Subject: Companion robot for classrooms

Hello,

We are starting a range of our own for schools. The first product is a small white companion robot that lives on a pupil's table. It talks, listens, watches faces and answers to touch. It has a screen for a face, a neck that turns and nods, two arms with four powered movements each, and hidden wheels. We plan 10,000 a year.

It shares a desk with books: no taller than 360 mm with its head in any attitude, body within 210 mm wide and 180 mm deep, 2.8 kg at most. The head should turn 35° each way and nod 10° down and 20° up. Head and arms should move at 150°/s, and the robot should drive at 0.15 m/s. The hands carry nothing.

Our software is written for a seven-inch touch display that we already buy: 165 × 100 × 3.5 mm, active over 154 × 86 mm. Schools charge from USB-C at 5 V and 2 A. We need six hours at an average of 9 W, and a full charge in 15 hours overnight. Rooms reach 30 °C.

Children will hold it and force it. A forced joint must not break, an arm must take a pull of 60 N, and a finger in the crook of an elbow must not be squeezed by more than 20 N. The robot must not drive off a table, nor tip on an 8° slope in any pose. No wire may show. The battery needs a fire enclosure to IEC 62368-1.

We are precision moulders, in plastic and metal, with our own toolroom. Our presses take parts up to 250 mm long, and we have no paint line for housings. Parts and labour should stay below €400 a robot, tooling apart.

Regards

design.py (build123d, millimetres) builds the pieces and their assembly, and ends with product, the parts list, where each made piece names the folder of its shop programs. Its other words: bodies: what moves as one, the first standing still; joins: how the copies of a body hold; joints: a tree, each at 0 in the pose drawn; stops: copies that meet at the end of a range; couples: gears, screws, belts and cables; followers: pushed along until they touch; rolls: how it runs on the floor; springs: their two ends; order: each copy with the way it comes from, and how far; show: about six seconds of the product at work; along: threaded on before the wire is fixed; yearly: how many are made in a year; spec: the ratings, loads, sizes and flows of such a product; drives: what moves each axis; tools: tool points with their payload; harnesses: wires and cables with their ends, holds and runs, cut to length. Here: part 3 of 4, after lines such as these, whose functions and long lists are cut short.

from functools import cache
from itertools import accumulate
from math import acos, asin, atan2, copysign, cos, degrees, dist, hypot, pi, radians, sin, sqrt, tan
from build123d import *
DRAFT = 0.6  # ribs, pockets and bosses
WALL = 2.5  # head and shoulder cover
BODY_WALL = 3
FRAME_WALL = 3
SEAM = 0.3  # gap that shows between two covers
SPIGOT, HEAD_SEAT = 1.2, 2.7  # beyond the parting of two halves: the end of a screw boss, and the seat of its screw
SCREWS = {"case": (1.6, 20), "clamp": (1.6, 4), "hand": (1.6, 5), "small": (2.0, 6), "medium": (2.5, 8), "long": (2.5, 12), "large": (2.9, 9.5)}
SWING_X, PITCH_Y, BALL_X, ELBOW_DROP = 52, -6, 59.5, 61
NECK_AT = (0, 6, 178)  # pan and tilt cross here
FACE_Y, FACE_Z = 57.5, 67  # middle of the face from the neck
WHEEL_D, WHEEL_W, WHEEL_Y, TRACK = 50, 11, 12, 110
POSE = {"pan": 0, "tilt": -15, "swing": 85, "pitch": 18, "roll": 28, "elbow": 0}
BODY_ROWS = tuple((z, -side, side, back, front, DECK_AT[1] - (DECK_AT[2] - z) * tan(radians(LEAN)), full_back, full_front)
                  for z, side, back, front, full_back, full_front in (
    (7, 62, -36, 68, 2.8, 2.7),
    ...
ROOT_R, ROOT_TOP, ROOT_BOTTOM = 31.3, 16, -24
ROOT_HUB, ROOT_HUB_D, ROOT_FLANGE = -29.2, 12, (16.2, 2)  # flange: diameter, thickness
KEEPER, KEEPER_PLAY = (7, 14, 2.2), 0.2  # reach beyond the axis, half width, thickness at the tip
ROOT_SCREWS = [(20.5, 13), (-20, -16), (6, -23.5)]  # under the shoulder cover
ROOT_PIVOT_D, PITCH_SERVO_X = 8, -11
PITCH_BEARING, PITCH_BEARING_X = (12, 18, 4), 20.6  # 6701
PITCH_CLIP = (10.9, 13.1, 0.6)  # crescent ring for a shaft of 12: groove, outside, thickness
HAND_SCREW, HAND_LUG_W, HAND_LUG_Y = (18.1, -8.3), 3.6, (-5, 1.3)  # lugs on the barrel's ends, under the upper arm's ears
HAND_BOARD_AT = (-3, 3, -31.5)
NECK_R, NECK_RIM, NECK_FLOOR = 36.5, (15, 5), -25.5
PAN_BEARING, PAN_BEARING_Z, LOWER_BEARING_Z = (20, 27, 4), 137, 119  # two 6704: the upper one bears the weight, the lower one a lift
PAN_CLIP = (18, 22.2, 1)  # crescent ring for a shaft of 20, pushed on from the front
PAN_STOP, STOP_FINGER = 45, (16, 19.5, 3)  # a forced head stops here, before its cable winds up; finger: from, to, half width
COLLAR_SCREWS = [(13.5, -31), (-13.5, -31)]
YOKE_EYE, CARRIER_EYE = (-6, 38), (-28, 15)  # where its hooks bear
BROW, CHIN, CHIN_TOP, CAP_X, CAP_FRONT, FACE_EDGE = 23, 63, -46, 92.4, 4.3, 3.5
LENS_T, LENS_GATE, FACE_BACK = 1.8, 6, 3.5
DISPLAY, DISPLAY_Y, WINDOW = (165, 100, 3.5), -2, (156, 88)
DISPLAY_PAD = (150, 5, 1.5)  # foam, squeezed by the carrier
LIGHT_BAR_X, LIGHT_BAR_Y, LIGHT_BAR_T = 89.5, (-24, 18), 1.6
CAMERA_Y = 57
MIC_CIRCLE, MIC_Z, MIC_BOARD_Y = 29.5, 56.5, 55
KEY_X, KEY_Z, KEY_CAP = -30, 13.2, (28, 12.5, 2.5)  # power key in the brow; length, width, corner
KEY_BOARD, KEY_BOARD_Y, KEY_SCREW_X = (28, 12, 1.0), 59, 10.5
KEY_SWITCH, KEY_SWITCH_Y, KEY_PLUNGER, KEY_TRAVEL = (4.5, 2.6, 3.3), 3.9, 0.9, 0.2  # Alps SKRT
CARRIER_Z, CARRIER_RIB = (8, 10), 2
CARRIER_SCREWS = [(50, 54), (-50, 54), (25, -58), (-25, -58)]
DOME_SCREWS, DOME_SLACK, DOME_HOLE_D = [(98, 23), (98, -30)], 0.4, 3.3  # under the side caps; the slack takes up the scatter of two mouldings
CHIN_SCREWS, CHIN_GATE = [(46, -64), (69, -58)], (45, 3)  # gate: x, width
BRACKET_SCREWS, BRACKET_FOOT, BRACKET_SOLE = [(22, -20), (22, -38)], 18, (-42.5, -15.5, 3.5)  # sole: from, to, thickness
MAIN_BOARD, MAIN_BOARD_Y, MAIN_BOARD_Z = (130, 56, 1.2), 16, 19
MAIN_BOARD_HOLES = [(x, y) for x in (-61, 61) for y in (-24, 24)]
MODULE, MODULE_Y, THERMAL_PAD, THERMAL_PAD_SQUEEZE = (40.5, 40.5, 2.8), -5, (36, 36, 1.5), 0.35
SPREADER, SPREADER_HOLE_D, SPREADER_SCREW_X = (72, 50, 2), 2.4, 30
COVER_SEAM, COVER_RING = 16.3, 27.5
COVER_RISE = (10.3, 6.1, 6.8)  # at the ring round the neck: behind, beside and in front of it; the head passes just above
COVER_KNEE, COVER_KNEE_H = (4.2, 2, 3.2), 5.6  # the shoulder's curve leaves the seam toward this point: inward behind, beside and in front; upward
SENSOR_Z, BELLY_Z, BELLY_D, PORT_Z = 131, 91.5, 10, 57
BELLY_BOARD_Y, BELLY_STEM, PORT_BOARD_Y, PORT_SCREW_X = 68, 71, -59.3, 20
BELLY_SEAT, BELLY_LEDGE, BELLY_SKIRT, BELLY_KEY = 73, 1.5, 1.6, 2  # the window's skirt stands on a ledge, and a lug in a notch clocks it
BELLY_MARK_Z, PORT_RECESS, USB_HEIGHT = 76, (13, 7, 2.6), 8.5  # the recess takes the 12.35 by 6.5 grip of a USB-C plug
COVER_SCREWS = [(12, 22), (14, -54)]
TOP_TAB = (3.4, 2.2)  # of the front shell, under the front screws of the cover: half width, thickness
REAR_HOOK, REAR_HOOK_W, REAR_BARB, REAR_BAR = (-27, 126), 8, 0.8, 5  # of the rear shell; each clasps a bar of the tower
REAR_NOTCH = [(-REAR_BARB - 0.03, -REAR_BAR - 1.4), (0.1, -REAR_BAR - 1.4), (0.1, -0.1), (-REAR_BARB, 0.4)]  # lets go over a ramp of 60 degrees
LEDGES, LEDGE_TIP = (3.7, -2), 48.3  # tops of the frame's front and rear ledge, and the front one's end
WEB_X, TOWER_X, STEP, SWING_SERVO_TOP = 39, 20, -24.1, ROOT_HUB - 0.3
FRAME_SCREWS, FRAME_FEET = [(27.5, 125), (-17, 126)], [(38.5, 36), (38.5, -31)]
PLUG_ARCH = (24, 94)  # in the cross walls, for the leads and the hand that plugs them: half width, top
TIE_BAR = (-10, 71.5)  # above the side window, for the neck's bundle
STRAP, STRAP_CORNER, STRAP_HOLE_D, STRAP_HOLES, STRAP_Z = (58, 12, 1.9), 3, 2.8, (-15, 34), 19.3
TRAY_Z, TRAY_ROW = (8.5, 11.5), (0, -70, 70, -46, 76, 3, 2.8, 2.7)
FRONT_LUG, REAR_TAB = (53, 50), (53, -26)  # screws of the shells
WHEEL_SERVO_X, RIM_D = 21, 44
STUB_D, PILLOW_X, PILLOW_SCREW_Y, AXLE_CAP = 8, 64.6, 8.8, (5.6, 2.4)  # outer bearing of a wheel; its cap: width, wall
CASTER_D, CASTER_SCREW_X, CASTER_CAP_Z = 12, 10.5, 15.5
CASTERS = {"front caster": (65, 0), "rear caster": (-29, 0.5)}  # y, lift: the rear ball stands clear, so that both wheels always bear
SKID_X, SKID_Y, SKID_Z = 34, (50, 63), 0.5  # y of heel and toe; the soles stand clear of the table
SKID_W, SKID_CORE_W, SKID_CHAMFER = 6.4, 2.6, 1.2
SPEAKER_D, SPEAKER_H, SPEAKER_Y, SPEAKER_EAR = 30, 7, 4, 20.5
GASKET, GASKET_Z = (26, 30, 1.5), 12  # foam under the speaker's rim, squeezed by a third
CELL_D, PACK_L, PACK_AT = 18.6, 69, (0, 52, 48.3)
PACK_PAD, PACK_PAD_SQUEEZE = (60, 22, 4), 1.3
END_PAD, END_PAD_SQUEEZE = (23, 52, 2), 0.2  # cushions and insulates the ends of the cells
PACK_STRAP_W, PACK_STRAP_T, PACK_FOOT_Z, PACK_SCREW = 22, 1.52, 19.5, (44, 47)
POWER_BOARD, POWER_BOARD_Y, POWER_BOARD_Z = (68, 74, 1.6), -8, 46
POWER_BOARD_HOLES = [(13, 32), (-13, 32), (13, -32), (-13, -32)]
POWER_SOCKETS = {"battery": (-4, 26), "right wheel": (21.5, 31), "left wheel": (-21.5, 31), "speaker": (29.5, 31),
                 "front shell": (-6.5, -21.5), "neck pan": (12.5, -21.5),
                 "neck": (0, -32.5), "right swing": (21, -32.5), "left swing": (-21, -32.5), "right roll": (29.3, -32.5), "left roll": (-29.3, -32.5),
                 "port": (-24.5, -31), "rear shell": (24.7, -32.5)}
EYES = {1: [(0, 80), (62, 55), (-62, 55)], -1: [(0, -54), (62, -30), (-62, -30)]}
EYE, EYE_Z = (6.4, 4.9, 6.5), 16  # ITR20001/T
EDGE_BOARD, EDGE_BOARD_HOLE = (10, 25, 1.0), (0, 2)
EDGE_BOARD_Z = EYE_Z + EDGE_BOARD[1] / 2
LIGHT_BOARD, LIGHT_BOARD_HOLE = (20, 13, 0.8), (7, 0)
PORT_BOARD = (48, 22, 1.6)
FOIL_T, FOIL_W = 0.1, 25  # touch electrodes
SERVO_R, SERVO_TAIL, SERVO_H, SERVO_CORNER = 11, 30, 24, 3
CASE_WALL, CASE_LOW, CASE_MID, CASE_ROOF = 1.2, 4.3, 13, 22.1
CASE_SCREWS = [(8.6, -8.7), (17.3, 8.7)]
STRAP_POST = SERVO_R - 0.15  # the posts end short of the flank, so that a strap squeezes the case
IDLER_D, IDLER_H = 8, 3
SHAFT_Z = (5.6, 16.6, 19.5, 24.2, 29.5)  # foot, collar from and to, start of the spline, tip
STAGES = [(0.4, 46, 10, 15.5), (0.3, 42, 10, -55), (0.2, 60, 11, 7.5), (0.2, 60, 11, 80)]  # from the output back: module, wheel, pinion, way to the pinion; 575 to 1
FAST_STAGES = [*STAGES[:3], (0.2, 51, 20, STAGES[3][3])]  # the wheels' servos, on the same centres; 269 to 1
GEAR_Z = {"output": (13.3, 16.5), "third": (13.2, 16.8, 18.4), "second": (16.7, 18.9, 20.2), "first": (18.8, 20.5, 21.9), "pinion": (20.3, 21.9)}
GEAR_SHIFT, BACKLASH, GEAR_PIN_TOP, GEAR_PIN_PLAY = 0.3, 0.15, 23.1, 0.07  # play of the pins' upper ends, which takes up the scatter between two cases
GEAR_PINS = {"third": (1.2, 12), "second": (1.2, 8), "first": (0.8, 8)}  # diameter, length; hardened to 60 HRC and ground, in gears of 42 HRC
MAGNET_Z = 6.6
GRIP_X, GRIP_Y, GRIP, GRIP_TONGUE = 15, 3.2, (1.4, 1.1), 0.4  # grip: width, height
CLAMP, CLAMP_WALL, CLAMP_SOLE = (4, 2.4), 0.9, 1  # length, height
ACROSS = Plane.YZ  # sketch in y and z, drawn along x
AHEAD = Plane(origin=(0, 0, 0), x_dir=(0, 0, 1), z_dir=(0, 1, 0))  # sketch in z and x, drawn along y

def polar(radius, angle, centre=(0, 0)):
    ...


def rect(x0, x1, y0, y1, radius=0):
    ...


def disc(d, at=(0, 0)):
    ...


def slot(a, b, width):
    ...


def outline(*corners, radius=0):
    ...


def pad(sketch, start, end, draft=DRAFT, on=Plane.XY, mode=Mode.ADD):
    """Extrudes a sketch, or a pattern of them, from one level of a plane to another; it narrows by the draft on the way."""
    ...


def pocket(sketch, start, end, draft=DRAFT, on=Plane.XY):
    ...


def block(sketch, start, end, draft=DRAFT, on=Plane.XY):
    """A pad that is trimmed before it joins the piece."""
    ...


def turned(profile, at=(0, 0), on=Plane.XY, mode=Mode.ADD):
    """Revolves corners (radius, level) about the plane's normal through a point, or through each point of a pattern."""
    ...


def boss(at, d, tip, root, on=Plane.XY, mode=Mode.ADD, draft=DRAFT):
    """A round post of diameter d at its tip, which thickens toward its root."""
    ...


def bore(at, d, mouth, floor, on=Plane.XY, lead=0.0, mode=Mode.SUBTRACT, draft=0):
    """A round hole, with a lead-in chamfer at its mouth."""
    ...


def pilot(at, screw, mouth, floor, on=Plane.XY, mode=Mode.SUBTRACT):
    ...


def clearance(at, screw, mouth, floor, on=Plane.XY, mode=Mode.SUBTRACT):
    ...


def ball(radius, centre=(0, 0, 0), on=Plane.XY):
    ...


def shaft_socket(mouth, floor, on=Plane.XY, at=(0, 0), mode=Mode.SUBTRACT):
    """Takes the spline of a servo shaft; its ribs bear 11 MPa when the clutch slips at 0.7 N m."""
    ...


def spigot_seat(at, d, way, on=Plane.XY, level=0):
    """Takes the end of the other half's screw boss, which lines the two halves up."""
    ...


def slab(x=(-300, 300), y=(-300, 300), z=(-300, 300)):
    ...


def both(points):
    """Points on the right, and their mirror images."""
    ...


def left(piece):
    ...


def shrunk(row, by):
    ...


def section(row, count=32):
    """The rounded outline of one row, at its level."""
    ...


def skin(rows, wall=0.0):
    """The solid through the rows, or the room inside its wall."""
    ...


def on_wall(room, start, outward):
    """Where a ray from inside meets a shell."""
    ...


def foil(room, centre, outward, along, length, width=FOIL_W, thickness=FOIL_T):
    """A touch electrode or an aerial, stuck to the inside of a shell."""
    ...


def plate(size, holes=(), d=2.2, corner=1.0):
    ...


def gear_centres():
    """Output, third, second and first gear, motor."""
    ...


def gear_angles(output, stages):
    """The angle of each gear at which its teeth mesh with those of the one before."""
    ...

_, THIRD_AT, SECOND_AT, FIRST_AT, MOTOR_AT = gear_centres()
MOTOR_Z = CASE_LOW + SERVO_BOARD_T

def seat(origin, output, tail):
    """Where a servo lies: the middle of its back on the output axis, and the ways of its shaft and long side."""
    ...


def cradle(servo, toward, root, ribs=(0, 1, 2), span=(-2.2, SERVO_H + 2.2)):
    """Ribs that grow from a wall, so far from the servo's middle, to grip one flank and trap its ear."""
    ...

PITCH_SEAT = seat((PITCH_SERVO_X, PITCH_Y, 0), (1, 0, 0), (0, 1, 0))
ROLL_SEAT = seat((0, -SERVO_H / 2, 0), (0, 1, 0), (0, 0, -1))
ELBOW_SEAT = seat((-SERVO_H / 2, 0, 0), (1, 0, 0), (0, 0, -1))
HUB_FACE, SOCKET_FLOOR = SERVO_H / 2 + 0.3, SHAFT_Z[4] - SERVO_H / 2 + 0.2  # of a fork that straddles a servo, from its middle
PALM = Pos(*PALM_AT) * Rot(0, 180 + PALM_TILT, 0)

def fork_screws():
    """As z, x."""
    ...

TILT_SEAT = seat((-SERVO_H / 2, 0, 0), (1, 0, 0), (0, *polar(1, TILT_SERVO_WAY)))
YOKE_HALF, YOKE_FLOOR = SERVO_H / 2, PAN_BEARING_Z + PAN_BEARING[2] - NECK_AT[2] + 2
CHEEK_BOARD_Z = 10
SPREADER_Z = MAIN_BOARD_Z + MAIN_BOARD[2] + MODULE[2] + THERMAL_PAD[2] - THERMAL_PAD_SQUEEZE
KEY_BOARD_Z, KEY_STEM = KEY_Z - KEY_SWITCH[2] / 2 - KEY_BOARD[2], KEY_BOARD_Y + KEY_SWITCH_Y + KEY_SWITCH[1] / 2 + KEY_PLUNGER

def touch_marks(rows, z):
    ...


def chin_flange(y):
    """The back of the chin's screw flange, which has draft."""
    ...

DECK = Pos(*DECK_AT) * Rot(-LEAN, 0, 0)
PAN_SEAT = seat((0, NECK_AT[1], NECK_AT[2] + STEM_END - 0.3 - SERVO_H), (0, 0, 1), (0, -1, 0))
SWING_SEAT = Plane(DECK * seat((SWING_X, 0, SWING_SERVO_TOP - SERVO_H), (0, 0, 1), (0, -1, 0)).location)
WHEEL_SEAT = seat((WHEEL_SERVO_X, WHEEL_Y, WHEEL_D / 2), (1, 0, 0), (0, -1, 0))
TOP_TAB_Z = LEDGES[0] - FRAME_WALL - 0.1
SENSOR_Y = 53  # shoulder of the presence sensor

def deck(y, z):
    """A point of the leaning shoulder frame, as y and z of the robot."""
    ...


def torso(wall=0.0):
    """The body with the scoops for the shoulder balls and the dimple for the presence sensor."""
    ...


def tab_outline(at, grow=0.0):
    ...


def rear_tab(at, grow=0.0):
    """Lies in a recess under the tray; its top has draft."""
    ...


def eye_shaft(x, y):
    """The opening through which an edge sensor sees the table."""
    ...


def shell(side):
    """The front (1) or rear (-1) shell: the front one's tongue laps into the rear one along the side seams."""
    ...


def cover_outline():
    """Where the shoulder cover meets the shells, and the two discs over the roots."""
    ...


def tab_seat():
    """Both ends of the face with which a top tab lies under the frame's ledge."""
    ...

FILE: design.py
def tab_hole(x, y):
    y, z = deck(y, TOP_TAB_Z - TOP_TAB[1] / 2)
    return bore((x, y), SCREWS["long"][0] + 0.6, z + 3, z - 3, mode=Mode.PRIVATE)


def belly_key(play=0.0, reach=0.0):
    """Section of the window's lug, as z, x; it stands back from the skirt's face, and carries the gate."""
    rim, half = BELLY_Z - BELLY_D / 2, BELLY_KEY / 2 + play
    return rect(rim + 0.6 - reach, rim + BELLY_SKIRT + reach, -half, half)


def make_front_shell():
    with BuildPart() as front:
        add(shell(1))
        filled = torso(BODY_WALL / 2)
        for x, y in both([FRONT_LUG]):  # these stand on the tray
            add((block(rect(0, TRAY_Z[1] + 5.8, x - 2.8, x + 2.8), y + 30, y - 2.8, on=AHEAD) & slab(z=(TRAY_Z[1], 50))) & filled)
            pilot((x, y), "medium", TRAY_Z[1], TRAY_Z[1] + 6)
        for x, y in both(COVER_SCREWS[:1]):
            (half, thick), (toe, heel) = TOP_TAB, tab_seat()
            knee = (heel[0], toe[1] + 0.1)
            tab = outline(toe, heel, knee, polar(20, DRAFT, knee), deck(y + 25, TOP_TAB_Z - thick), deck(y - 4, TOP_TAB_Z - thick))
            add((block(tab, -20, 20, 0, ACROSS) & block(rect(100, 150, x - half - 0.3, x + half + 0.3), 70, 30, on=AHEAD)) & filled)
            add(tab_hole(x, y), mode=Mode.SUBTRACT)
        add(touch_marks(BODY_ROWS, BELLY_MARK_Z), mode=Mode.SUBTRACT)
        add(boss((SENSOR_Z, 0), 12.6, SENSOR_Y - 4, 70, AHEAD, Mode.PRIVATE) & filled)
        bore((SENSOR_Z, 0), 10.14, SENSOR_Y - 4, SENSOR_Y, AHEAD, 0.3, draft=DRAFT)
        bore((SENSOR_Z, 0), 8.7, SENSOR_Y, 75, AHEAD, draft=DRAFT)
        add(boss((BELLY_Z, 0), BELLY_D + 3, BELLY_SEAT - BELLY_LEDGE, 90, AHEAD, Mode.PRIVATE) & filled)
        boss((BELLY_Z, 0), BELLY_D, BELLY_SEAT, 90, AHEAD, Mode.SUBTRACT)
        pocket(disc(BELLY_D - 2 * BELLY_SKIRT, (BELLY_Z, 0)) + belly_key(0.05, 1.2), BELLY_SEAT, BELLY_SEAT - BELLY_LEDGE, 0, AHEAD)
        at = (BELLY_Z, LIGHT_BOARD_HOLE[0] + 1)
        add(boss(at, 4.4, BELLY_BOARD_Y, 90, AHEAD, Mode.PRIVATE) & filled)
        pilot(at, "small", BELLY_BOARD_Y, BELLY_BOARD_Y + 6.8, AHEAD)
    return front.part


def make_rear_shell():
    with BuildPart() as rear:
        add(shell(-1))
        for at in both([REAR_TAB]):
            add(rear_tab(at) & block(section(shrunk(TRAY_ROW, -SEAM - 1.5)), 0, 16, 0))
            clearance(at, "medium", TRAY_Z[0], TRAY_Z[1] + 1)
        pocket(slot((PORT_Z, -3), (PORT_Z, 3), 4), -60, -80, 0, AHEAD)  # round a USB-C socket
        width, height, corner = PORT_RECESS
        pocket(rect(PORT_Z - height / 2, PORT_Z + height / 2, -width / 2, width / 2, corner), PORT_BOARD_Y - USB_HEIGHT + 0.1, -80, -DRAFT, AHEAD)
        (catch, z), root = REAR_HOOK, -27
        hook = [(-REAR_BARB - 0.25, root), *REAR_NOTCH, (-REAR_BARB, 1.4), (0.8, 4.5), (2, 4.5), (2.3, root)]
        for side in (1, -1):
            blade = block(outline(*((side * (TOWER_X + u), catch + v) for u, v in hook)), z - 9, z + 9, 0)
            add((blade & block(rect(z - REAR_HOOK_W / 2, z + REAR_HOOK_W / 2, -30, 30), catch + root, 0, on=AHEAD)) & torso(BODY_WALL / 2))
        for x in (PORT_SCREW_X, -PORT_SCREW_X):
            add(boss((PORT_Z, x), 4.6, PORT_BOARD_Y, -80, AHEAD, Mode.PRIVATE) & torso(BODY_WALL / 2))
            pilot((PORT_Z, x), "small", PORT_BOARD_Y, PORT_BOARD_Y - 6.5, AHEAD)
    return rear.part


def make_belly_foil():
    return foil(skin(BODY_ROWS, BODY_WALL), (0, 0, BELLY_Z - 22), (0, 1, 0), (1, 0, 0), 50)


def make_belly_window():
    with BuildPart() as window:
        add(boss((BELLY_Z, 0), BELLY_D - 0.06, BELLY_SEAT, 90, AHEAD, Mode.PRIVATE, -DRAFT) & skin(BODY_ROWS))
        hollow = boss((BELLY_Z, 0), BELLY_D - 2 * BELLY_SKIRT - 0.1, BELLY_SEAT, 90, AHEAD, Mode.PRIVATE, -DRAFT)
        add(hollow & skin(BODY_ROWS, WALL), mode=Mode.SUBTRACT)
        pad(belly_key(), BELLY_SEAT, BELLY_SEAT - BELLY_LEDGE, 0, AHEAD)
        boss((BELLY_Z, 0), 2.6, BELLY_STEM, BELLY_STEM + 5.5, AHEAD)  # light pipe
    return window.part


@cache
def cover_body(wall=0.0, count=72, steps=8):
    """Carries the slope of the shells on from the seam, and bends over in one long curve toward the neck."""
    rim, centre = cover_outline().outer_wire(), (DECK.inverse() * Pos(*NECK_AT)).position
    start = rim.param_at_point(min((cover_outline() & slab(x=(0, 1))).vertices(), key=lambda v: v.Y + 9 * v.X))
    way = copysign(1, rim.tangent_at(start).X)
    curves = []
    for k in range(count):
        u, angle = (start + (k + 0.5) / count) % 1, way * 360 * (k + 0.5) / count - 90
        forward = sin(radians(angle))
        rise, inward = (beside + ((ahead if forward > 0 else behind) - beside) * abs(forward) ** 1.5 for behind, beside, ahead in (COVER_RISE, COVER_KNEE))
        foot = rim.position_at(u) + Vector(0, 0, way).cross(rim.tangent_at(u)) * wall
        run = Vector(*polar(COVER_RING, angle, (0, centre.Y))) - foot
        knee = run.normalized() * inward + Vector(0, 0, COVER_KNEE_H - 0.7 * wall)
        seam, top = foot + Vector(0, 0, COVER_SEAM - wall / 4), run + Vector(0, 0, rise - 0.75 * wall)
        crown = Vector(*polar(COVER_RING - 5, angle, (0, centre.Y)), COVER_SEAM + max(COVER_RISE) - wall)
        curves.append([*(seam + knee * 2 * t * (1 - t) + top * t * t for t in (j / steps for j in range(steps + 1))), crown])
    return Solid.make_loft([Wire([Edge.make_spline(list(ring), periodic=True, parameters=list(range(count + 1)))]) for ring in zip(*curves)])

def make_shoulder_cover():
    """In the leaning shoulder frame."""
    centre = (DECK.inverse() * Pos(*NECK_AT)).position
    with BuildPart() as cover:
        add(cover_body() - cover_body(WALL))
        filled = cover_body(WALL / 2).fuse(slab(z=(-20, COVER_SEAM - 0.1)))
        for at in both([(SWING_X, 0)]):
            add(boss(at, ROOT_PIVOT_D + 3, COVER_SEAM, 30, mode=Mode.PRIVATE) & filled)
            bore(at, ROOT_PIVOT_D + 0.2, COVER_SEAM, ROOT_TOP + 4.1, lead=0.4)
        for at, ledge in zip(both(COVER_SCREWS), 2 * LEDGES):
            add(boss(at, 5, ledge, 30, mode=Mode.PRIVATE) & filled)
            pilot(at, "medium", ledge, COVER_SEAM + 1)
        add(ball(NECK_R + 0.6, centre), mode=Mode.SUBTRACT)
    return cover.part


@cache
def frame_body(wall=0.0):
    """Lower web, step under the root, and the tower that holds the neck; the room inside is open in front, behind and below."""
    roof = PAN_BEARING_Z - 1.3 - wall
    with BuildPart() as body:
        pad(outline((-80, 0), (90, 0), deck(70, STEP - wall), deck(-100, STEP - wall)), -wall, WEB_X - wall, on=ACROSS)
        pad(outline((-80, 60), (90, 60), deck(70, LEDGES[0] - wall + 0.13), deck(4, LEDGES[0] - wall + 0.13), (23, roof), (-16, roof),
                    deck(-43, LEDGES[1] - wall + 0.13), deck(-100, LEDGES[1] - wall + 0.13)), -wall, TOWER_X - wall, on=ACROSS)
    return body.part


def bearing_rooms():
    """Both seats with their lips, and the way of the clip under the lower one."""
    r, width = PAN_BEARING[1] / 2, PAN_BEARING[2] + 0.05
    seats = [turned([(0, z - 5.25), (r - 1.2, z - 5.25), (r - 1.2, z), (r + 0.01, z), (r + 0.01, z + width), (r - 1.2, z + width), (r - 1.2, z + 7), (0, z + 7)],
                    NECK_AT[:2], mode=Mode.PRIVATE) for z in (PAN_BEARING_Z, LOWER_BEARING_Z)]
    return [*seats, slab((-5, PAN_CLIP[1] / 2 + 0.3), (NECK_AT[1], 23), (LOWER_BEARING_Z - 2, LOWER_BEARING_Z + 0.05))]


def ledge_slots():
    return [DECK * block(shape, -6, 6, 0) for shape in (*(slot(at, (-5, at[1]), 2.8) for at in COVER_SCREWS), rect(-8, 7.5, 9, 40, 2))]


def strap_holes(servo):
    return [servo.from_local_coords((x, 0, STRAP_Z)) for x in STRAP_HOLES]


def frame_envelope():
    (_, front), (_, rear) = FRAME_FEET
    floor = TRAY_Z[1]
    profile = outline((rear - 4, floor), (rear + 4, floor), (rear + 4.4, 43), (front - 4.4, 43), (front - 4, floor), (front + 4, floor), (front + 4.6, 60),
                      deck(20, STEP - 3), deck(20, -8), (LEDGE_TIP, 128), (LEDGE_TIP, 140), deck(-62.5, 12), deck(-62.5, -6), deck(-50, STEP - 3), (rear - 4.6, 60))
    return block(profile, 0, 50, on=ACROSS)


def root_keeper():
    """The root's hub slides into it from the side, with the swing servo in its socket. A pull of 70 N lifts the root by 0.5 of its 4.9 of spline."""
    (reach, half, thick), under, r = KEEPER, ROOT_HUB + ROOT_FLANGE[1] + KEEPER_PLAY, ROOT_HUB_D / 2 + 0.3
    tip = SWING_X + reach
    with BuildPart() as keeper:
        pad(rect(-half, half, under, under + thick), tip, WEB_X - 1, -DRAFT, ACROSS)
        mouth = outline((tip - 1.5, -r), (tip + 1, -r - 1.5), (tip + 1, r + 1.5), (tip - 1.5, r))
        pocket(slot((SWING_X, 0), (tip, 0), 2 * r) + mouth, under - 1, under + thick + 1, 0)
    return DECK * keeper.part


@cache
def frame_half():
    (_, front), (_, rear) = FRAME_FEET
    floor = TRAY_Z[1]
    with BuildPart() as frame:
        add(frame_body() - frame_body(FRAME_WALL))
        add(frame_envelope(), mode=Mode.INTERSECT)
        for low, high in (((front - 6, 78), deck(14.5, STEP - 2.5)), ((rear - 1.5, 66), deck(-47, STEP - 2.5))):  # walls that close the two halves to a box
            pad(slot(low, high, FRAME_WALL), WEB_X - 1, 0, on=ACROSS)
        pocket(rect(-50, 50, 50, PLUG_ARCH[1]), 0, PLUG_ARCH[0], on=ACROSS)
        pocket(rect(-20, 24, 56, TIE_BAR[1] - 2, 6), WEB_X - FRAME_WALL, WEB_X, 0, ACROSS)
        pocket(rect(TIE_BAR[0] - 3, TIE_BAR[0] + 3, TIE_BAR[1] + 2, TIE_BAR[1] + 4.5, 0.5), WEB_X - FRAME_WALL, WEB_X, 0, ACROSS)
        y, z = REAR_HOOK
        for ends in ((y, y + 5), (y - REAR_BAR, y - 23)):
            pocket(rect(*ends, z - REAR_HOOK_W / 2 - 1.2, z + REAR_HOOK_W / 2 + 0.2), TOWER_X - FRAME_WALL, TOWER_X, 0, ACROSS)
        half = PAN_BEARING[1] / 2 + 2.5
        for low, high in ((-1.5, 1.3), (2.8, 5.8)):  # shelves of the lower bearing
            pad(rect(NECK_AT[1] - half, NECK_AT[1] + half, LOWER_BEARING_Z + low, LOWER_BEARING_Z + high), TOWER_X - 1, 0, on=ACROSS)
        boss(NECK_AT[:2], PAN_BEARING[1] + 4, PAN_BEARING_Z + PAN_BEARING[2] + 1.3, PAN_BEARING_Z - 2.4, draft=0)
        stop = NECK_AT[1] + STOP_FINGER[0] * cos(radians(PAN_STOP)) - STOP_FINGER[2] * sin(radians(PAN_STOP))
        pad(rect(stop - FRAME_WALL, stop, PAN_BEARING_Z - 2.2, PAN_BEARING_Z + PAN_BEARING[2] + 1.2), 0, TOWER_X - 1, on=ACROSS)
        add(cradle(PAN_SEAT, (1, 0, 0), WEB_X) & frame_body(FRAME_WALL / 2))
        for room in (*bearing_rooms(), ledge_slots(), slab(x=(0, -50))):
            add(room, mode=Mode.SUBTRACT)
        add(root_keeper())
        add(cradle(SWING_SEAT, (-1, 0, 0), SWING_X - WEB_X + 0.5, span=(-2, SERVO_H + 3)))
        for hole in strap_holes(SWING_SEAT):
            boss((hole.Y, hole.Z), 5.4, SWING_X + STRAP_POST, WEB_X, ACROSS)
            pilot((hole.Y, hole.Z), "medium", SWING_X + STRAP_POST, WEB_X + 3, ACROSS)
        for at in FRAME_FEET:
            boss(at, 6.2, floor, floor + 12, draft=0)
            pad(rect(at[1] - 1.1, at[1] + 1.1, floor, 86), WEB_X, WEB_X + 6.8, on=ACROSS)
            pilot(at, "large", floor, floor + 10)
        pad(rect(rear, front, 46, 48.2), WEB_X, WEB_X + 6.4, on=ACROSS)
    return frame.part


def make_frame_right():
    with BuildPart() as frame:
        add(frame_half())
        for at in FRAME_SCREWS:
            boss(at, 5.4, -SPIGOT, TOWER_X - 1, ACROSS)
            pilot(at, "medium", -SPIGOT, TOWER_X - FRAME_WALL, ACROSS)
    return frame.part


def make_frame_left():
    with BuildPart() as frame:
        add(left(frame_half()))
        for at in FRAME_SCREWS:
            boss(at, 8, 0, 1 - TOWER_X, ACROSS)
            boss(at, 5.2, -SPIGOT - WALL, -TOWER_X, ACROSS, Mode.SUBTRACT)
            spigot_seat(at, 5.4, -1, ACROSS)
            clearance(at, "medium", 0, -SPIGOT - WALL, ACROSS)
    return frame.part


def make_servo_strap():
    return plate(STRAP, both([((STRAP_HOLES[1] - STRAP_HOLES[0]) / 2, 0)]), STRAP_HOLE_D, STRAP_CORNER)


def make_presence_sensor():
    with BuildPart() as sensor:
        pad(disc(10), 0, -9, 0)
        pad(disc(8.4), 0, 9.6, 0)
        fillet(sensor.edges().group_by(Axis.Z)[-1], 4)
    return sensor.part


def make_port_board():
    return plate(PORT_BOARD, both([(PORT_SCREW_X, 0)]))


def make_usb_socket():
    """USB-C: the mouth is 8.34 by 2.56."""
    with BuildPart() as socket:
        pad(slot((-2.89, 0), (2.89, 0), 3.16), 0, USB_HEIGHT, 0)
        pocket(slot((-2.89, 0), (2.89, 0), 2.56), USB_HEIGHT, 2.3, 0)
        pad(rect(-3.35, 3.35, -0.35, 0.35), 2.3, 6.8, 0)
    return socket.part


# ---------------------------------------------------------------- base

def skid_outline(side, width):
    return slot(*((side * SKID_X, y) for y in SKID_Y), width)


def make_base_tray():
    under, floor = TRAY_Z
    axle, centre = WHEEL_D / 2, CASTER_D / 2
    with BuildPart() as tray:
        pad(section(TRAY_ROW), under, floor, 0)
        rim = block(section(shrunk(TRAY_ROW, 2.6)) - section(shrunk(TRAY_ROW, 4.4)), floor, floor + 2.4, 0)
        add(rim - [slab((-15, 15), (50, 90)), *(slab((x - 3, x + 3), (y - 4, 90)) for x, y in both([FRONT_LUG]))])
        tabs = both([REAR_TAB])  # raised seats over the rear shell's tabs
        add([block(tab_outline(at, 2.3), floor, floor + WALL, 0) & block(section(shrunk(TRAY_ROW, 0.2)), 0, 20, 0) for at in tabs])
        boss(tabs, 5.4, floor + 7.5, floor + 1)
        pilot(tabs, "medium", floor - 0.05, floor + 7.5)
        clearance(both([FRONT_LUG]), "medium", under, floor)
        for side in (1, -1):
            servo = WHEEL_SEAT if side > 0 else mirrored_seat(WHEEL_SEAT)
            outside = TRACK / 2 + WHEEL_W / 2 + 1
            pocket(rect(side * (outside - WHEEL_W - 2), side * outside, WHEEL_Y - 22.5, WHEEL_Y + 22.5, 2), under, floor, 0)
            x = side * PILLOW_X
            pad(rect(x - 1.4, x + 1.4, WHEEL_Y - PILLOW_SCREW_Y, WHEEL_Y + PILLOW_SCREW_Y), floor, axle)
            bore((WHEEL_Y, axle), STUB_D + 0.2, x - 3, x + 3, ACROSS)
            posts = [(x, WHEEL_Y - PILLOW_SCREW_Y), (x, WHEEL_Y + PILLOW_SCREW_Y)]
            boss(posts, 5.4, axle, floor)
            pilot(posts, "medium", axle, floor + 3)
            add(cradle(servo, (0, 0, -1), axle - floor + 0.5))
            posts = [(hole.X, hole.Y) for hole in strap_holes(servo)]
            boss(posts, 5.4, axle + STRAP_POST, floor)
            pilot(posts, "medium", axle + STRAP_POST, floor + 3)
            pad(rect(side * 28.5, side * 30, PACK_AT[1] - 17, PACK_AT[1] + 15), floor, PACK_AT[2] - 1.5 * CELL_D + 3.5)
            bore([(PACK_AT[1] + dy, PACK_AT[2] - CELL_D) for dy in (-CELL_D / 2, CELL_D / 2)], CELL_D + 0.04, side * 27, side * 32, ACROSS)
        clearance(both(FRAME_FEET), "large", under, floor)
        posts = [(x, y + POWER_BOARD_Y) for x, y in POWER_BOARD_HOLES]  # cored from below
        boss(posts, 6.2, POWER_BOARD_Z, floor, draft=1.2)
        boss(posts, 3.4, POWER_BOARD_Z - 8.5, under, mode=Mode.SUBTRACT, draft=1.2)
        pilot(posts, "medium", POWER_BOARD_Z, POWER_BOARD_Z - 8.5)
        boss(both([PACK_SCREW]), 5.6, PACK_FOOT_Z, floor)
        pilot(both([PACK_SCREW]), "medium", PACK_FOOT_Z, floor)
        pad([skid_outline(side, SKID_W) for side in (1, -1)], SKID_Z, under, -10)  # skids that catch a forward lean
        pocket([skid_outline(side, SKID_CORE_W) for side in (1, -1)], SKID_Z + 2, floor, -7)
        chamfer(tray.edges().group_by(Axis.Z)[0], SKID_CHAMFER)
        for y, lift in CASTERS.values():
            turned([(0, 3 + lift), (6.8, 3 + lift), (8.2, under), (0, under)], (0, y))
            add(ball(centre + 0.2, (0, y, centre + lift)), mode=Mode.SUBTRACT)
            boss((0, y), CASTER_D + 0.44, centre + lift, floor, mode=Mode.SUBTRACT)
        ears = [(0, SPEAKER_Y + dy) for dy in (SPEAKER_EAR, -SPEAKER_EAR)]
        for posts, lift in [*((both([(CASTER_SCREW_X, y)]), lift) for y, lift in CASTERS.values()), (ears, 0)]:
            boss(posts, 4.4, CASTER_CAP_Z + lift, floor)
            pilot(posts, "small", CASTER_CAP_Z + lift, under + 1)
        turned([(SPEAKER_D / 2 - 2, floor), (SPEAKER_D / 2 + 1.7, floor), (SPEAKER_D / 2 + 1.65, CASTER_CAP_Z), (SPEAKER_D / 2 + 0.4, CASTER_CAP_Z),
                (SPEAKER_D / 2 + 0.1, CASTER_CAP_Z - 0.4), (SPEAKER_D / 2 + 0.1, GASKET_Z), (SPEAKER_D / 2 - 2, GASKET_Z)], (0, SPEAKER_Y))
        grille = [(x, sqrt(11 ** 2 - x * x)) for x in range(-8, 9, 4)]
        pocket([slot((x, SPEAKER_Y - half), (x, SPEAKER_Y + half), 2) for x, half in grille], under, floor, 0)
        add([rear_tab(at, SEAM) for at in both([REAR_TAB])], mode=Mode.SUBTRACT)
        add([eye_shaft(*at) for at in EYES[1] + EYES[-1]], mode=Mode.SUBTRACT)
    return tray.part


def mirrored_seat(servo):
    return Plane(*(Vector(-v.X, v.Y, v.Z) for v in (servo.origin, servo.x_dir, servo.z_dir)))


STUB_END = PILLOW_X + AXLE_CAP[0] / 2 - TRACK / 2


def make_wheel():
    """Along z, from the middle of the tread outward."""
    half, r = WHEEL_W / 2, RIM_D / 2
    face = WHEEL_SERVO_X + SERVO_H + 0.3 - TRACK / 2
    floor = face + SOCKET_FLOOR - HUB_FACE
    stub, shoulder, end = STUB_D / 2, STUB_END - AXLE_CAP[0] - 0.1, STUB_END
    with BuildPart() as wheel:
        turned([(0, face), (5.9, face), (6, -half), (r, -half), (r - 0.12, half), (r - 1.9, half), (r - 2.1, 2 - half), (stub + 0.9, 2 - half), (stub + 0.7, shoulder),
                (stub, shoulder), (stub - 0.055, end - 0.4), (stub - 0.4, end), (0, end)])
        fillet(wheel.edges().filter_by(GeomType.CIRCLE).filter_by_position(Axis.Z, 1.9 - half, 2.1 - half), 1)
        for k in range(6):
            pad(rect(stub, r - 1.5, -0.65, 0.65).rotate(Axis.Z, 60 * k), 2 - half, half - 0.5)
        shaft_socket(face, floor)
        boss((0, 0), 3.8, end - 2, floor, mode=Mode.SUBTRACT)
    return wheel.part


def make_axle_cap():
    """Bears on the wheel's stub from above, and keeps the wheel on its shaft."""
    (width, wall), r = AXLE_CAP, STUB_D / 2
    with BuildPart() as cap:
        pad(slot((0, -PILLOW_SCREW_Y), (0, PILLOW_SCREW_Y), width), 0, r + wall)
        pad(rect(-15, 15, 0, wall) + disc(STUB_D + 4.4), -width, width, 0, ACROSS, Mode.INTERSECT)
        bore((0, 0), STUB_D + 0.06, -width, width, ACROSS)
        for y in (-PILLOW_SCREW_Y, PILLOW_SCREW_Y):
            clearance((0, y), "medium", 0, wall)
    return cap.part


def make_tyre():
    half = WHEEL_W / 2
    with BuildPart() as tyre:
        turned([(RIM_D / 2, -half), (WHEEL_D / 2, -half), (WHEEL_D / 2, half), (RIM_D / 2 - 0.12, half)])
        fillet(tyre.edges().filter_by(GeomType.CIRCLE).group_by(SortBy.RADIUS)[-1], 1.5)
    return tyre.part


def make_caster_ball():
    with BuildPart() as caster:
        Sphere(CASTER_D / 2)
    return caster.part


def make_caster_cap():
    """The ball runs in its conical seat."""
    top, r = CASTER_CAP_Z + 1.6, CASTER_D / 2
    cone = lambda at: r + (r + 0.02) / cos(radians(30)) - at * tan(radians(30))
    with BuildPart() as cap:
        pad(slot((-CASTER_SCREW_X, 0), (CASTER_SCREW_X, 0), 7), CASTER_CAP_Z, top, 0)
        pad(disc(11), CASTER_CAP_Z, top, 0)
        turned([(0, CASTER_CAP_Z), (4.1, CASTER_CAP_Z), (4, cone(3.6)), (3.6, cone(3.6)), (0, cone(0))])
        boss((0, 0), 4.4, 10, top, mode=Mode.SUBTRACT)
        for at in both([(CASTER_SCREW_X, 0)]):
            clearance(at, "small", CASTER_CAP_Z, top)
    return cap.part


def make_speaker():
    r = SPEAKER_D / 2
    with BuildPart() as speaker:
        turned([(0, 1), (4, 2), (r - 2, 0.4), (r - 2, 0), (r, 0), (r, 2.5), (r - 2.5, 2.5), (8, 4), (8, SPEAKER_H), (0, SPEAKER_H)])
    return speaker.part


def make_speaker_box():
    with BuildPart() as box:
        pad(slot((0, -SPEAKER_EAR), (0, SPEAKER_EAR), 6), 0, 1.6, 0)
        pad(disc(SPEAKER_D + 3), 0, 1.6, 0)
        pad(disc(SPEAKER_D + 0.4), 1.6, 24, 1)
        fillet(box.edges().group_by(Axis.Z)[-1], 2)
        pocket(disc(SPEAKER_D - 2.8), 0, 22.4, 1)
        bore((0, -9), 4.8, 24, 22.4, lead=0.3)
        for y in (SPEAKER_EAR, -SPEAKER_EAR):
            clearance((0, y), "small", 0, 1.6)
    return box.part


def make_battery():
    """Six 18650 cells in a sleeve, along x."""
    with BuildPart() as pack:
        with BuildSketch(ACROSS):
            Rectangle(CELL_D + 4, 2 * CELL_D + 4)
            with GridLocations(CELL_D, CELL_D, 2, 3):
                Circle(CELL_D / 2 - 0.01)
        extrude(amount=PACK_L / 2, both=True)
    return pack.part


PACK_STRAP_Z = PACK_AT[2] + 1.5 * CELL_D + PACK_PAD[2] - PACK_PAD_SQUEEZE
PACK_STRAP_X = (PACK_L / 2 + END_PAD[2] - END_PAD_SQUEEZE, PACK_SCREW[0] + 4)  # inside of a leg, end of a foot
PACK_PILOT_D = 4


def make_battery_strap():
    """A hat of sheet steel; z = 0 is the underside of its crown."""
    t, drop = PACK_STRAP_T, PACK_FOOT_Z - PACK_STRAP_Z
    leg, end = PACK_STRAP_X
    with BuildPart() as strap:
        with BuildSketch(Plane.XZ) as hat:
            add(outline((0, 0), (leg, 0), (leg, drop), (end, drop), (end, drop + t), (leg + t, drop + t), (leg + t, t), (0, t)))
            for corner, radius in (((leg, 0), t), ((leg + t, t), 2 * t), ((leg, drop), 2 * t), ((leg + t, drop + t), t)):
                fillet(hat.vertices().sort_by_distance(corner)[0], radius)
            mirror(about=Plane.YZ)
        extrude(amount=PACK_STRAP_W / 2, both=True)
        bore((0, 0), PACK_PILOT_D, 0, t)
        for x, y in both([PACK_SCREW]):
            bore((x, y - PACK_AT[1]), STRAP_HOLE_D, drop, drop + t)
    return strap.part


def make_power_board():
    return plate(POWER_BOARD, POWER_BOARD_HOLES, 2.7, 3)


def make_edge_board():
    return plate(EDGE_BOARD, [EDGE_BOARD_HOLE])


def make_edge_sensor():
    """Emitter and receiver look along -z."""
    with BuildPart() as sensor:
        add(plate(EYE, corner=0.5))
        for at in both([(1.45, 0)]):
            bore(at, 2.4, 0, 0.5)
    return sensor.part


# ---------------------------------------------------------------- where the links stand

SIDES, SHELLS = {"right": 1, "left": -1}, {"front": 1, "rear": -1}
WORLD = Location()
YOKE = Pos(*NECK_AT) * Rot(0, 0, POSE["pan"])
FACE = YOKE * Rot(POSE["tilt"], 0, 0) * Plane((0, FACE_Y, FACE_Z), (1, 0, 0), (0, -1, 0)).location
ROOT = {s: DECK * Pos(s * SWING_X, 0, 0) * Rot(0, 0, s * POSE["swing"]) for s in (1, -1)}
FORK = {s: ROOT[s] * Pos(s * BALL_X, PITCH_Y, 0) * Rot(POSE["pitch"], 0, 0) for s in (1, -1)}
ARM = {s: FORK[s] * Rot(0, -s * POSE["roll"], 0) for s in (1, -1)}
HAND = {s: ARM[s] * Pos(0, 0, -ELBOW_DROP) * Rot(POSE["elbow"], 0, 0) for s in (1, -1)}
WHEEL = {s: Plane((s * TRACK / 2, WHEEL_Y, WHEEL_D / 2), (0, 1, 0), (s, 0, 0)).location for s in (1, -1)}


def spot(link, *at):
    return [round(v, 3) for v in (link * Pos(*at)).position]


def way(link, *along):
    return [round(v, 5) for v in (link * Pos(*along)).position - link.position]


def facing(link, at, normal, x_dir=None):
    return link * Plane(origin=at, x_dir=x_dir, z_dir=normal).location


class Servo:
    """One driven axis: the seat of its case, the bodies of case and shaft, the way of the shaft's middle flutes, and its gearing."""

    def __init__(self, link, seat, side, case, shaft, flutes, stages=STAGES):
        self.place = link * (seat if side > 0 else mirrored_seat(seat)).location
        self.case, self.shaft, self.stages = case, shaft, stages
        self.gears = ["Third gear", "Second gear", *(("First gear", "Motor pinion") if stages is STAGES else ("Fast first gear", "Fast motor pinion"))]
        x, y, _ = way(self.place.inverse(), *flutes)
        self.angles = gear_angles(degrees(atan2(y, x)), stages)


SERVOS = {"neck pan": Servo(WORLD, PAN_SEAT, 1, "torso", "neck", way(YOKE, 1, 0, 0)),
          "neck tilt": Servo(YOKE, TILT_SEAT, 1, "neck", "head", way(FACE, 0, 1, 0))}
for n, s in SIDES.items():
    SERVOS |= {f"{n} swing": Servo(WORLD, SWING_SEAT, s, "torso", f"{n} root", way(ROOT[s], 1, 0, 0)),
               f"{n} pitch": Servo(ROOT[s], PITCH_SEAT, s, f"{n} root", f"{n} shoulder", way(FORK[s], 0, 1, 0)),
               f"{n} roll": Servo(ARM[s], ROLL_SEAT, s, f"{n} upper arm", f"{n} shoulder", way(FORK[s], 0, 0, 1)),
               f"{n} elbow": Servo(HAND[s], ELBOW_SEAT, s, f"{n} hand", f"{n} upper arm", way(ARM[s], 0, 1, 0))}
for n, s in SIDES.items():
    SERVOS[f"{n} wheel"] = Servo(WORLD, WHEEL_SEAT, s, "torso", f"{n} wheel", (0, 1, 0), FAST_STAGES)

GEAR_BODIES = ("third gear", "second gear", "first gear", "rotor")
PINS = dict(zip(("Long gear pin", "Short gear pin", "Thin gear pin"), GEAR_PINS.values()))
COPIES = {}  # piece: its copies as (use, body, place)


def put(piece, use, body, *places):
    COPIES.setdefault(piece, []).extend((use, body, place) for place in places)


def named(piece, use=None):
    return [f"{piece}-{k}" for k, copy in enumerate(COPIES[piece], 1) if use in (None, copy[0])]


def the(piece, use=None):
    return named(piece, use)[0]


def clutch_of(axis):
    return "Tilt clutch ring" if axis == "neck tilt" else "Clutch ring"


def board_of(axis):
    return {"tilt": "Strong servo board", "wheel": "Strong servo board", "elbow": "Elbow servo board"}.get(axis.split()[-1], "Servo board")


ARM_AXES = [f"{n} {kind}" for n in SIDES for kind in ("swing", "pitch", "roll", "elbow")]
for axis, servo in SERVOS.items():
    case = servo.place
    gears = [case * Pos(*at) * Rot(0, 0, angle) for at, angle in zip(gear_centres(), servo.angles)]
    for piece in ("Servo lower case", "Servo middle case", "Servo upper case"):
        put(piece, axis, servo.case, case)
    put(board_of(axis), axis, servo.case, case * Pos(0, 0, CASE_LOW))
    put("Motor", axis, servo.case, case * Pos(*MOTOR_AT, MOTOR_Z))
    put("Motor rotor", axis, f"{axis} rotor", gears[4] * Pos(0, 0, MOTOR_Z))
    for piece, body, place in zip(servo.gears, GEAR_BODIES, gears[1:]):
        put(piece, axis, f"{axis} {body}", place)
    for (piece, (_, length)), at in zip(PINS.items(), gear_centres()[1:]):
        put(piece, axis, servo.case, case * Pos(*at, GEAR_PIN_TOP - length))
    put("Output gear", axis, servo.shaft, gears[0])
    put("Output shaft", axis, servo.shaft, gears[0])
    put(clutch_of(axis), axis, servo.shaft, gears[0] * Pos(0, 0, GEAR_Z["output"][0] + 0.1))
    put("Encoder magnet", axis, servo.shaft, gears[0] * Pos(0, 0, MAGNET_Z))
    put("Servo bearing inner", axis, servo.shaft, case * Pos(0, 0, SHAFT_Z[2]))
    put("Servo bearing outer", axis, servo.case, case * Pos(0, 0, SHAFT_Z[2]))
    put("Case screw", axis, servo.case, *(facing(case, (*at, 1.5), (0, 0, -1)) for at in CASE_SCREWS))
    if axis in ARM_AXES:
        put("Lead clamp", axis, servo.case, case)
        put("Clamp screw", axis, servo.case, facing(case, (GRIP_X, 0, -CLAMP_SOLE), (0, 0, -1)))

for n, s in SIDES.items():
    root, shoulder, arm, hand = (f"{n} {link}" for link in ("root", "shoulder", "upper arm", "hand"))
    for pieces, body, link in ((("Root top", "Root bottom"), root, ROOT), (("Fork front", "Fork rear"), shoulder, FORK),
                               (("Upper arm outer", "Upper arm inner"), arm, ARM), (("Hand front", "Hand rear"), hand, HAND)):
        for piece in pieces:
            put(f"{piece} {n}", n, body, link[s])
    bearing = facing(ROOT[s], (s * PITCH_BEARING_X, PITCH_Y, 0), (s, 0, 0), (0, 0, -1))
    put("Shoulder bearing inner", n, shoulder, bearing)
    put("Shoulder bearing outer", n, root, bearing)
    put("Shoulder circlip", n, shoulder, bearing * Pos(0, 0, -PITCH_CLIP[2] - 0.03))
    put("Pitch stop", n, shoulder, facing(FORK[s], (-s * BALL_X, 0, 0), (s, 0, 0), (0, -1, 0)))
    put("Ball cap", n, shoulder, *(facing(FORK[s], (0, 0, 0), (0, y, 0), (s, 0, 0)) for y in (1, -1)))
    put("Hand foil", n, hand, HAND[s])
    put("Palm window", n, hand, HAND[s] * Rot(0, 0, 90 - 90 * s) * PALM)
    put("Light board", hand, hand, facing(HAND[s], (s * HAND_BOARD_AT[0], *HAND_BOARD_AT[1:]), (0, 0, -1), (0, 1, 0)))
    put("Small screw", root, root, *(ROOT[s] * Pos(s * x, y, HEAD_SEAT) for x, y in ROOT_SCREWS))
    put("Small screw", shoulder, shoulder, *(facing(FORK[s], (s * x, -HEAD_SEAT, z), (0, -1, 0)) for z, x in fork_screws()))
    put("Hand screw", n, hand, *(facing(HAND[s], (x, HAND_LUG_Y[1], z), (0, 1, 0)) for x, z in both([HAND_SCREW])))
    put("Wheel", n, f"{n} wheel", WHEEL[s])
    put("Tyre", n, f"{n} wheel", WHEEL[s])
    for axis, outward in ((f"{n} swing", (s, 0, 0)), (f"{n} wheel", (0, 0, 1))):
        case = SERVOS[axis].place
        flank = round(way(case.inverse(), *outward)[1])
        strap = facing(case, (sum(STRAP_HOLES) / 2, flank * (SERVO_R - 0.01), STRAP_Z), (0, flank, 0), (1, 0, 0))
        put("Servo strap", axis, "torso", strap)
        put("Medium screw", axis, "torso", *(strap * Pos(x - sum(STRAP_HOLES) / 2, 0, STRAP[2]) for x in STRAP_HOLES))
    put(f"Frame {n}", n, "torso", WORLD)
    put(f"Neck collar {n}", n, "neck", YOKE)
    put("Small screw", f"{n} collar", "neck", *(facing(YOKE, (s * (YOKE_HALF + 1.5), *at), (s, 0, 0)) for at in COLLAR_SCREWS))
    put(f"Chin {n}", n, "head", FACE)
    put(f"Side cap {n}", n, "head", FACE)
    put(f"Cheek foil {n}", n, "head", FACE)
    bar = FACE * Pos(s * LIGHT_BAR_X, sum(LIGHT_BAR_Y) / 2, 0)
    put("Light bar", n, "head", bar)
    put("Light board", f"{n} cheek", "head", facing(bar, (0, 0, CHEEK_BOARD_Z + LIGHT_BOARD[2]), (0, 0, -1), (0, -1, 0)))
    put("Small screw", "cheeks", "head", bar * Pos(0, -LIGHT_BOARD_HOLE[0], CHEEK_BOARD_Z + LIGHT_BOARD[2]))
    axle = Pos(s * PILLOW_X, WHEEL_Y, WHEEL_D / 2)
    put("Axle cap", n, "torso", axle)
    put("Medium screw", f"{n} axle", "torso", *(axle * Pos(0, y, AXLE_CAP[1]) for y in (-PILLOW_SCREW_Y, PILLOW_SCREW_Y)))
    put("Battery end pad", n, "torso", facing(Pos(*PACK_AT), (s * PACK_L / 2, 0, 0), (s, 0, 0), (0, 1, 0)))

for n, s in SHELLS.items():
    for x, y in EYES[s]:
        edge = facing(WORLD, (x, y - s * EYE[1] / 2, EDGE_BOARD_Z), (0, -s, 0), (s, 0, 0))
        put("Edge sensor", n, "torso", Pos(x, y, EYE_Z))
        put("Edge sensor board", n, "torso", edge)
        put("Small screw", f"{n} edge sensors", "torso", edge * Pos(*EDGE_BOARD_HOLE, EDGE_BOARD[2]))

MAIN_BOARD_PLACE = FACE * Pos(0, MAIN_BOARD_Y, MAIN_BOARD_Z)
MODULE_PLACE = MAIN_BOARD_PLACE * Pos(0, MODULE_Y, MAIN_BOARD[2])
MIC_BOARD_PLACE = facing(FACE, (0, MIC_BOARD_Y, MIC_Z), (0, -1, 0), (1, 0, 0))
CAMERA_PLACE = FACE * Pos(0, CAMERA_Y, FACE_BACK)
KEY_BOARD_PLACE = FACE * Pos(KEY_X, KEY_BOARD_Y, KEY_BOARD_Z)
SPRING_ENDS = spot(YOKE, 0, *YOKE_EYE), spot(FACE, 0, *CARRIER_EYE)
put("Neck yoke", "", "neck", YOKE)
for use, z in (("upper", PAN_BEARING_Z), ("lower", LOWER_BEARING_Z)):
    put("Neck bearing inner", use, "neck", Pos(*NECK_AT[:2], z))
    put("Neck bearing outer", use, "torso", Pos(*NECK_AT[:2], z))
put("Neck clip", "", "neck", Pos(*NECK_AT[:2], LOWER_BEARING_Z - PAN_CLIP[2] - 0.03) * Rot(0, 0, -90))
put("Balance spring", "", "neck", facing(WORLD, SPRING_ENDS[0], Vector(SPRING_ENDS[1]) - Vector(SPRING_ENDS[0])))
put("Key board", "", "head", KEY_BOARD_PLACE)
for piece, body in (("Power key", "head"), ("Key plunger", "key plunger")):
    put(piece, "", body, KEY_BOARD_PLACE * Pos(0, KEY_SWITCH_Y, KEY_BOARD[2]))
put("Key cap", "", "key cap", FACE)
put("Key pad", "", "key cap", facing(FACE, (KEY_X, KEY_STEM, KEY_Z), (0, 1, 0)))
put("Small screw", "key", "head", *(KEY_BOARD_PLACE * Pos(*at, KEY_BOARD[2]) for at in both([(KEY_SCREW_X, 0)])))
for piece in ("Tilt drive bracket", "Tilt idler bracket", "Face frame", "Face lens", "Head carrier", "Head dome", "Crown foil", "Microphone boot"):
    put(piece, "", "head", FACE)
put("Display", "", "head", FACE * Pos(0, DISPLAY_Y, FACE_BACK))
put("Display pad", "", "head", *(FACE * Pos(0, DISPLAY_Y + edge * (DISPLAY[1] - DISPLAY_PAD[1] - 1) / 2, FACE_BACK + DISPLAY[2]) for edge in (1, -1)))
put("Camera", "", "head", CAMERA_PLACE)
put("Aerial", "", "head", FACE)
put("Main board", "", "head", MAIN_BOARD_PLACE)
put("Computer module", "", "head", MODULE_PLACE)
put("Thermal pad", "", "head", MODULE_PLACE * Pos(0, 0, MODULE[2]))
put("Heat spreader", "", "head", FACE * Pos(0, MAIN_BOARD_Y + MODULE_Y, SPREADER_Z))
put("Microphone board", "", "head", MIC_BOARD_PLACE)
put("Small screw", "carrier", "head", *(FACE * Pos(*at, CARRIER_Z[1]) for at in CARRIER_SCREWS))
put("Small screw", "main board", "head", *(MAIN_BOARD_PLACE * Pos(*at, MAIN_BOARD[2]) for at in MAIN_BOARD_HOLES))
put("Small screw", "spreader", "head", *(FACE * Pos(*at, SPREADER_Z + SPREADER[2]) for at in both([(SPREADER_SCREW_X, MAIN_BOARD_Y + MODULE_Y)])))

put("Long screw", "brackets", "head", *(FACE * Pos(*at, BRACKET_FOOT + BRACKET_SOLE[2]) for at in both(BRACKET_SCREWS)))
put("Medium screw", "chin", "head", *(FACE * Pos(x, y, chin_flange(y - 2)) for x, y in both(CHIN_SCREWS)))
put("Medium screw", "dome", "head", *(FACE * Pos(*at, BROW + SEAM + HEAD_SEAT) for at in both(DOME_SCREWS)))

POWER_BOARD_PLACE = Pos(0, POWER_BOARD_Y, POWER_BOARD_Z)
PORT_BOARD_PLACE = facing(WORLD, (0, PORT_BOARD_Y, PORT_Z), (0, 1, 0), (1, 0, 0))
BELLY_BOARD_PLACE = facing(WORLD, (1, BELLY_BOARD_Y - LIGHT_BOARD[2], BELLY_Z), (0, 1, 0), (1, 0, 0))
SENSOR_PLACE = facing(WORLD, (0, SENSOR_Y, SENSOR_Z), (0, 1, 0), (1, 0, 0))
SPEAKER_PLACE = Pos(0, SPEAKER_Y, CASTER_CAP_Z - 2.5)
for piece in ("Base tray", "Front shell", "Rear shell", "Belly window", "Belly foil"):
    put(piece, "", "torso", WORLD)
for use, (y, lift) in CASTERS.items():
    put("Caster ball", use, use, Pos(0, y, CASTER_D / 2 + lift))
    put("Caster cap", use, "torso", Pos(0, y, lift))
    put("Small screw", "casters", "torso", *(Pos(*at, CASTER_CAP_Z + 1.6 + lift) for at in both([(CASTER_SCREW_X, y)])))
put("Shoulder cover", "", "torso", DECK)
put("Speaker gasket", "", "torso", Pos(0, SPEAKER_Y, GASKET_Z))
put("Speaker", "", "torso", SPEAKER_PLACE)
put("Speaker box", "", "torso", Pos(0, SPEAKER_Y, CASTER_CAP_Z))
put("Battery", "", "torso", Pos(*PACK_AT))
put("Battery pad", "", "torso", Pos(*PACK_AT) * Pos(0, 0, 1.5 * CELL_D))
put("Battery strap", "", "torso", Pos(0, PACK_AT[1], PACK_STRAP_Z))
put("Power board", "", "torso", POWER_BOARD_PLACE)
put("Port board", "", "torso", PORT_BOARD_PLACE)
put("USB socket", "", "torso", PORT_BOARD_PLACE * Rot(180, 0, 0))
put("Presence sensor", "", "torso", SENSOR_PLACE)
put("Light board", "belly", "torso", BELLY_BOARD_PLACE)
put("Small screw", "belly", "torso", facing(BELLY_BOARD_PLACE, LIGHT_BOARD_HOLE, (0, 0, -1)))
put("Small screw", "port", "torso", *(PORT_BOARD_PLACE * Pos(*at, PORT_BOARD[2]) for at in both([(PORT_SCREW_X, 0)])))
put("Small screw", "speaker", "torso", *(Pos(0, SPEAKER_Y + dy, CASTER_CAP_Z + 1.6) for dy in (SPEAKER_EAR, -SPEAKER_EAR)))
put("Medium screw", "battery", "torso", *(Pos(*at, PACK_FOOT_Z + PACK_STRAP_T) for at in both([PACK_SCREW])))
put("Medium screw", "power board", "torso", *(POWER_BOARD_PLACE * Pos(*at, POWER_BOARD[2]) for at in POWER_BOARD_HOLES))
put("Medium screw", "frame", "torso", *(facing(WORLD, (-SPIGOT - WALL, *at), (-1, 0, 0)) for at in FRAME_SCREWS))
put("Long screw", "cover", "torso", *(facing(DECK, (*at, TOP_TAB_Z - TOP_TAB[1]), (0, 0, -1)) for at in both(COVER_SCREWS[:1])))
put("Medium screw", "cover", "torso", *(facing(DECK, (*at, LEDGES[1] - FRAME_WALL - 0.1), (0, 0, -1)) for at in both(COVER_SCREWS[1:])))
put("Medium screw", "shells", "torso", *(facing(WORLD, (*at, TRAY_Z[0]), (0, 0, -1)) for at in both([FRONT_LUG, REAR_TAB])))
put("Large screw", "feet", "torso", *(facing(WORLD, (*at, TRAY_Z[0]), (0, 0, -1)) for at in both(FRAME_FEET)))


# ---------------------------------------------------------------- wiring
# VBUS 5 V 2 A: USB-C socket to the charger on the port board, which gives VCHARGE 8.4 V 1 A and reads the pack's 100k thermistor across 82k.
# VBAT 7.4 V: battery, behind a 5 A fuse. It feeds two switched rails, and the standby 3.3 V of body controller and presence sensor: 40 uA when off.
# VSERVO 7.4 V: the power key in the brow cuts it at once, without the controller; so does the controller on overcurrent and after a watchdog reset.
#   Eight feeds, each behind a resettable fuse that holds 1.1 A. With all motors stalled: swing and pitch of each arm 2 x 0.5 A;
#   roll, elbow and hand light of each arm 0.5 + 0.25 + 0.05 A; tilt 0.76 A; pan and belly light 0.55 A; each wheel 0.76 A.
#   Each servo's own board drives its motor, limits its current by a shunt, and reads its angle and its heat.
# VHEAD 7.4 V 0.8 A, behind a 1.25 A fuse: cheek lights and main board, which makes 3.8 V for the computer, 3.3 and 1.8 V for display and microphones,
#   2.8 and 1.8 V for the camera, and 12.8 V 0.1 A for the backlight.
# VEDGE 3.3 V 0.13 A: the six edge sensors; steady, and dead when the robot is off. Only LAMP, the return of their emitters, is pulsed.
# Presence sensor and speaker have their own wires to the power board.

HARNESSES = []
TOUCH, CHEEK_PLUG = [("PAD", "white", 0.001)], (98, 13, 42)


def socket(board, ref, **more):
    return {"board": board, "ref": ref, **more}


def servo_socket(axis, port, **more):
    return socket(the(board_of(axis), axis), "J1" if port == "in" else "J2", keyed="the two sockets are wired alike", **more)


def power_socket(use, **more):
    return socket("Power board-1", f"J{list(POWER_SOCKETS).index(use) + 1}", keyed="label on the lead", **more)


def terminal(copy, by, link, at, out, **more):
    return {"on": copy, "by": by, "at": spot(link, *at), "out": way(link, *out), **more}


def hold(link, at, along, **how):
    return {"at": spot(link, *at), "along": way(link, *along), **how}


def gripped(axis, side):
    """Under one of the two saddles of the clamp on a servo's back."""
    clamp = the("Lead clamp", axis)
    return hold(SERVOS[axis].place, (GRIP_X, side * GRIP_Y, -GRIP_TONGUE - GRIP[1] / 2), (1, 0, 0), by=clamp, after=clamp)


def taped(cover, link, room, start, outward, along, clear):
    """Tape on the inside of a cover."""
    at, ahead = (on_wall(room, Vector(start) + shift, outward) for shift in (Vector(), Vector(along)))
    return hold(link, at - Vector(outward) * clear, (ahead - at).normalized(), by="tape", on=cover)


def on_shell(n, x, z, along, clear):
    return taped(f"{n.title()} shell-1", WORLD, skin(BODY_ROWS, BODY_WALL), (x, 0, z), (0, SHELLS[n], 0), along, clear)


def through(link, *points, side=1):
    return [spot(link, side * x, y, z) for x, y, z in points]


def wires(cores, start="a", end="b", size="AWG28 flex", skip=0):
    return [[net, f"{start}.{skip + pin}", f"{end}.{pin}", f"{size} {colour}", amps] for pin, (net, colour, amps) in enumerate(cores, 1)]


def lead(name, after, start, length, stops, end, cores, size="AWG28 flex", **holds):
    """A harness from one end to another; cores are single wires, or the words of a ready-made cable."""
    inside = {"cables": [cores | {"from": "a", "to": "b"}]} if isinstance(cores, dict) else {"wires": wires(cores, size=size)}
    HARNESSES.append({"name": name.capitalize(), "after": after, "ends": {"a": start, "b": end}, "holds": holds, "runs": [["a", length, *stops, "b"]], **inside})


def bus(feed="", line="", amps=0.5):
    return [(f"VSERVO{feed}>VSERVO" if feed else "VSERVO", "red", amps), (f"BUS{line}>BUS" if line else "BUS", "yellow", 0.01), ("GND", "black", amps)]


def behind_servo(axis, *points):
    return through(SERVOS[axis].place, *points)


def up_the_shaft(axis):
    """Into a servo's back, and out through its shaft."""
    return through(SERVOS[axis].place, (0, 0, -IDLER_H), (0, 0, CASE_MID), (0, 0, SHAFT_Z[4]))


def foil_end(copy, by, link, room, start, outward):
    return terminal(copy, by, link, on_wall(room, start, outward) - Vector(outward) * FOIL_T, -Vector(outward))


def cheek_plug(side, out, mate, **more):
    """One half of the plug pair under a side cap."""
    return {"by": "PicoBlade 2", "mates": mate.capitalize(), "body": "head",
            "at": through(FACE, CHEEK_PLUG, side=side)[0], "out": way(FACE, 0, 0, out), "row": way(FACE, 0, 1, 0), **more}


def touch_lead(name, after, board, length, stops, foil_copy, *place):
    lead(f"{name} touch", after, socket(board, "J2"), length, stops, foil_end(foil_copy, "solder", *place), TOUCH, "AWG30 flex")
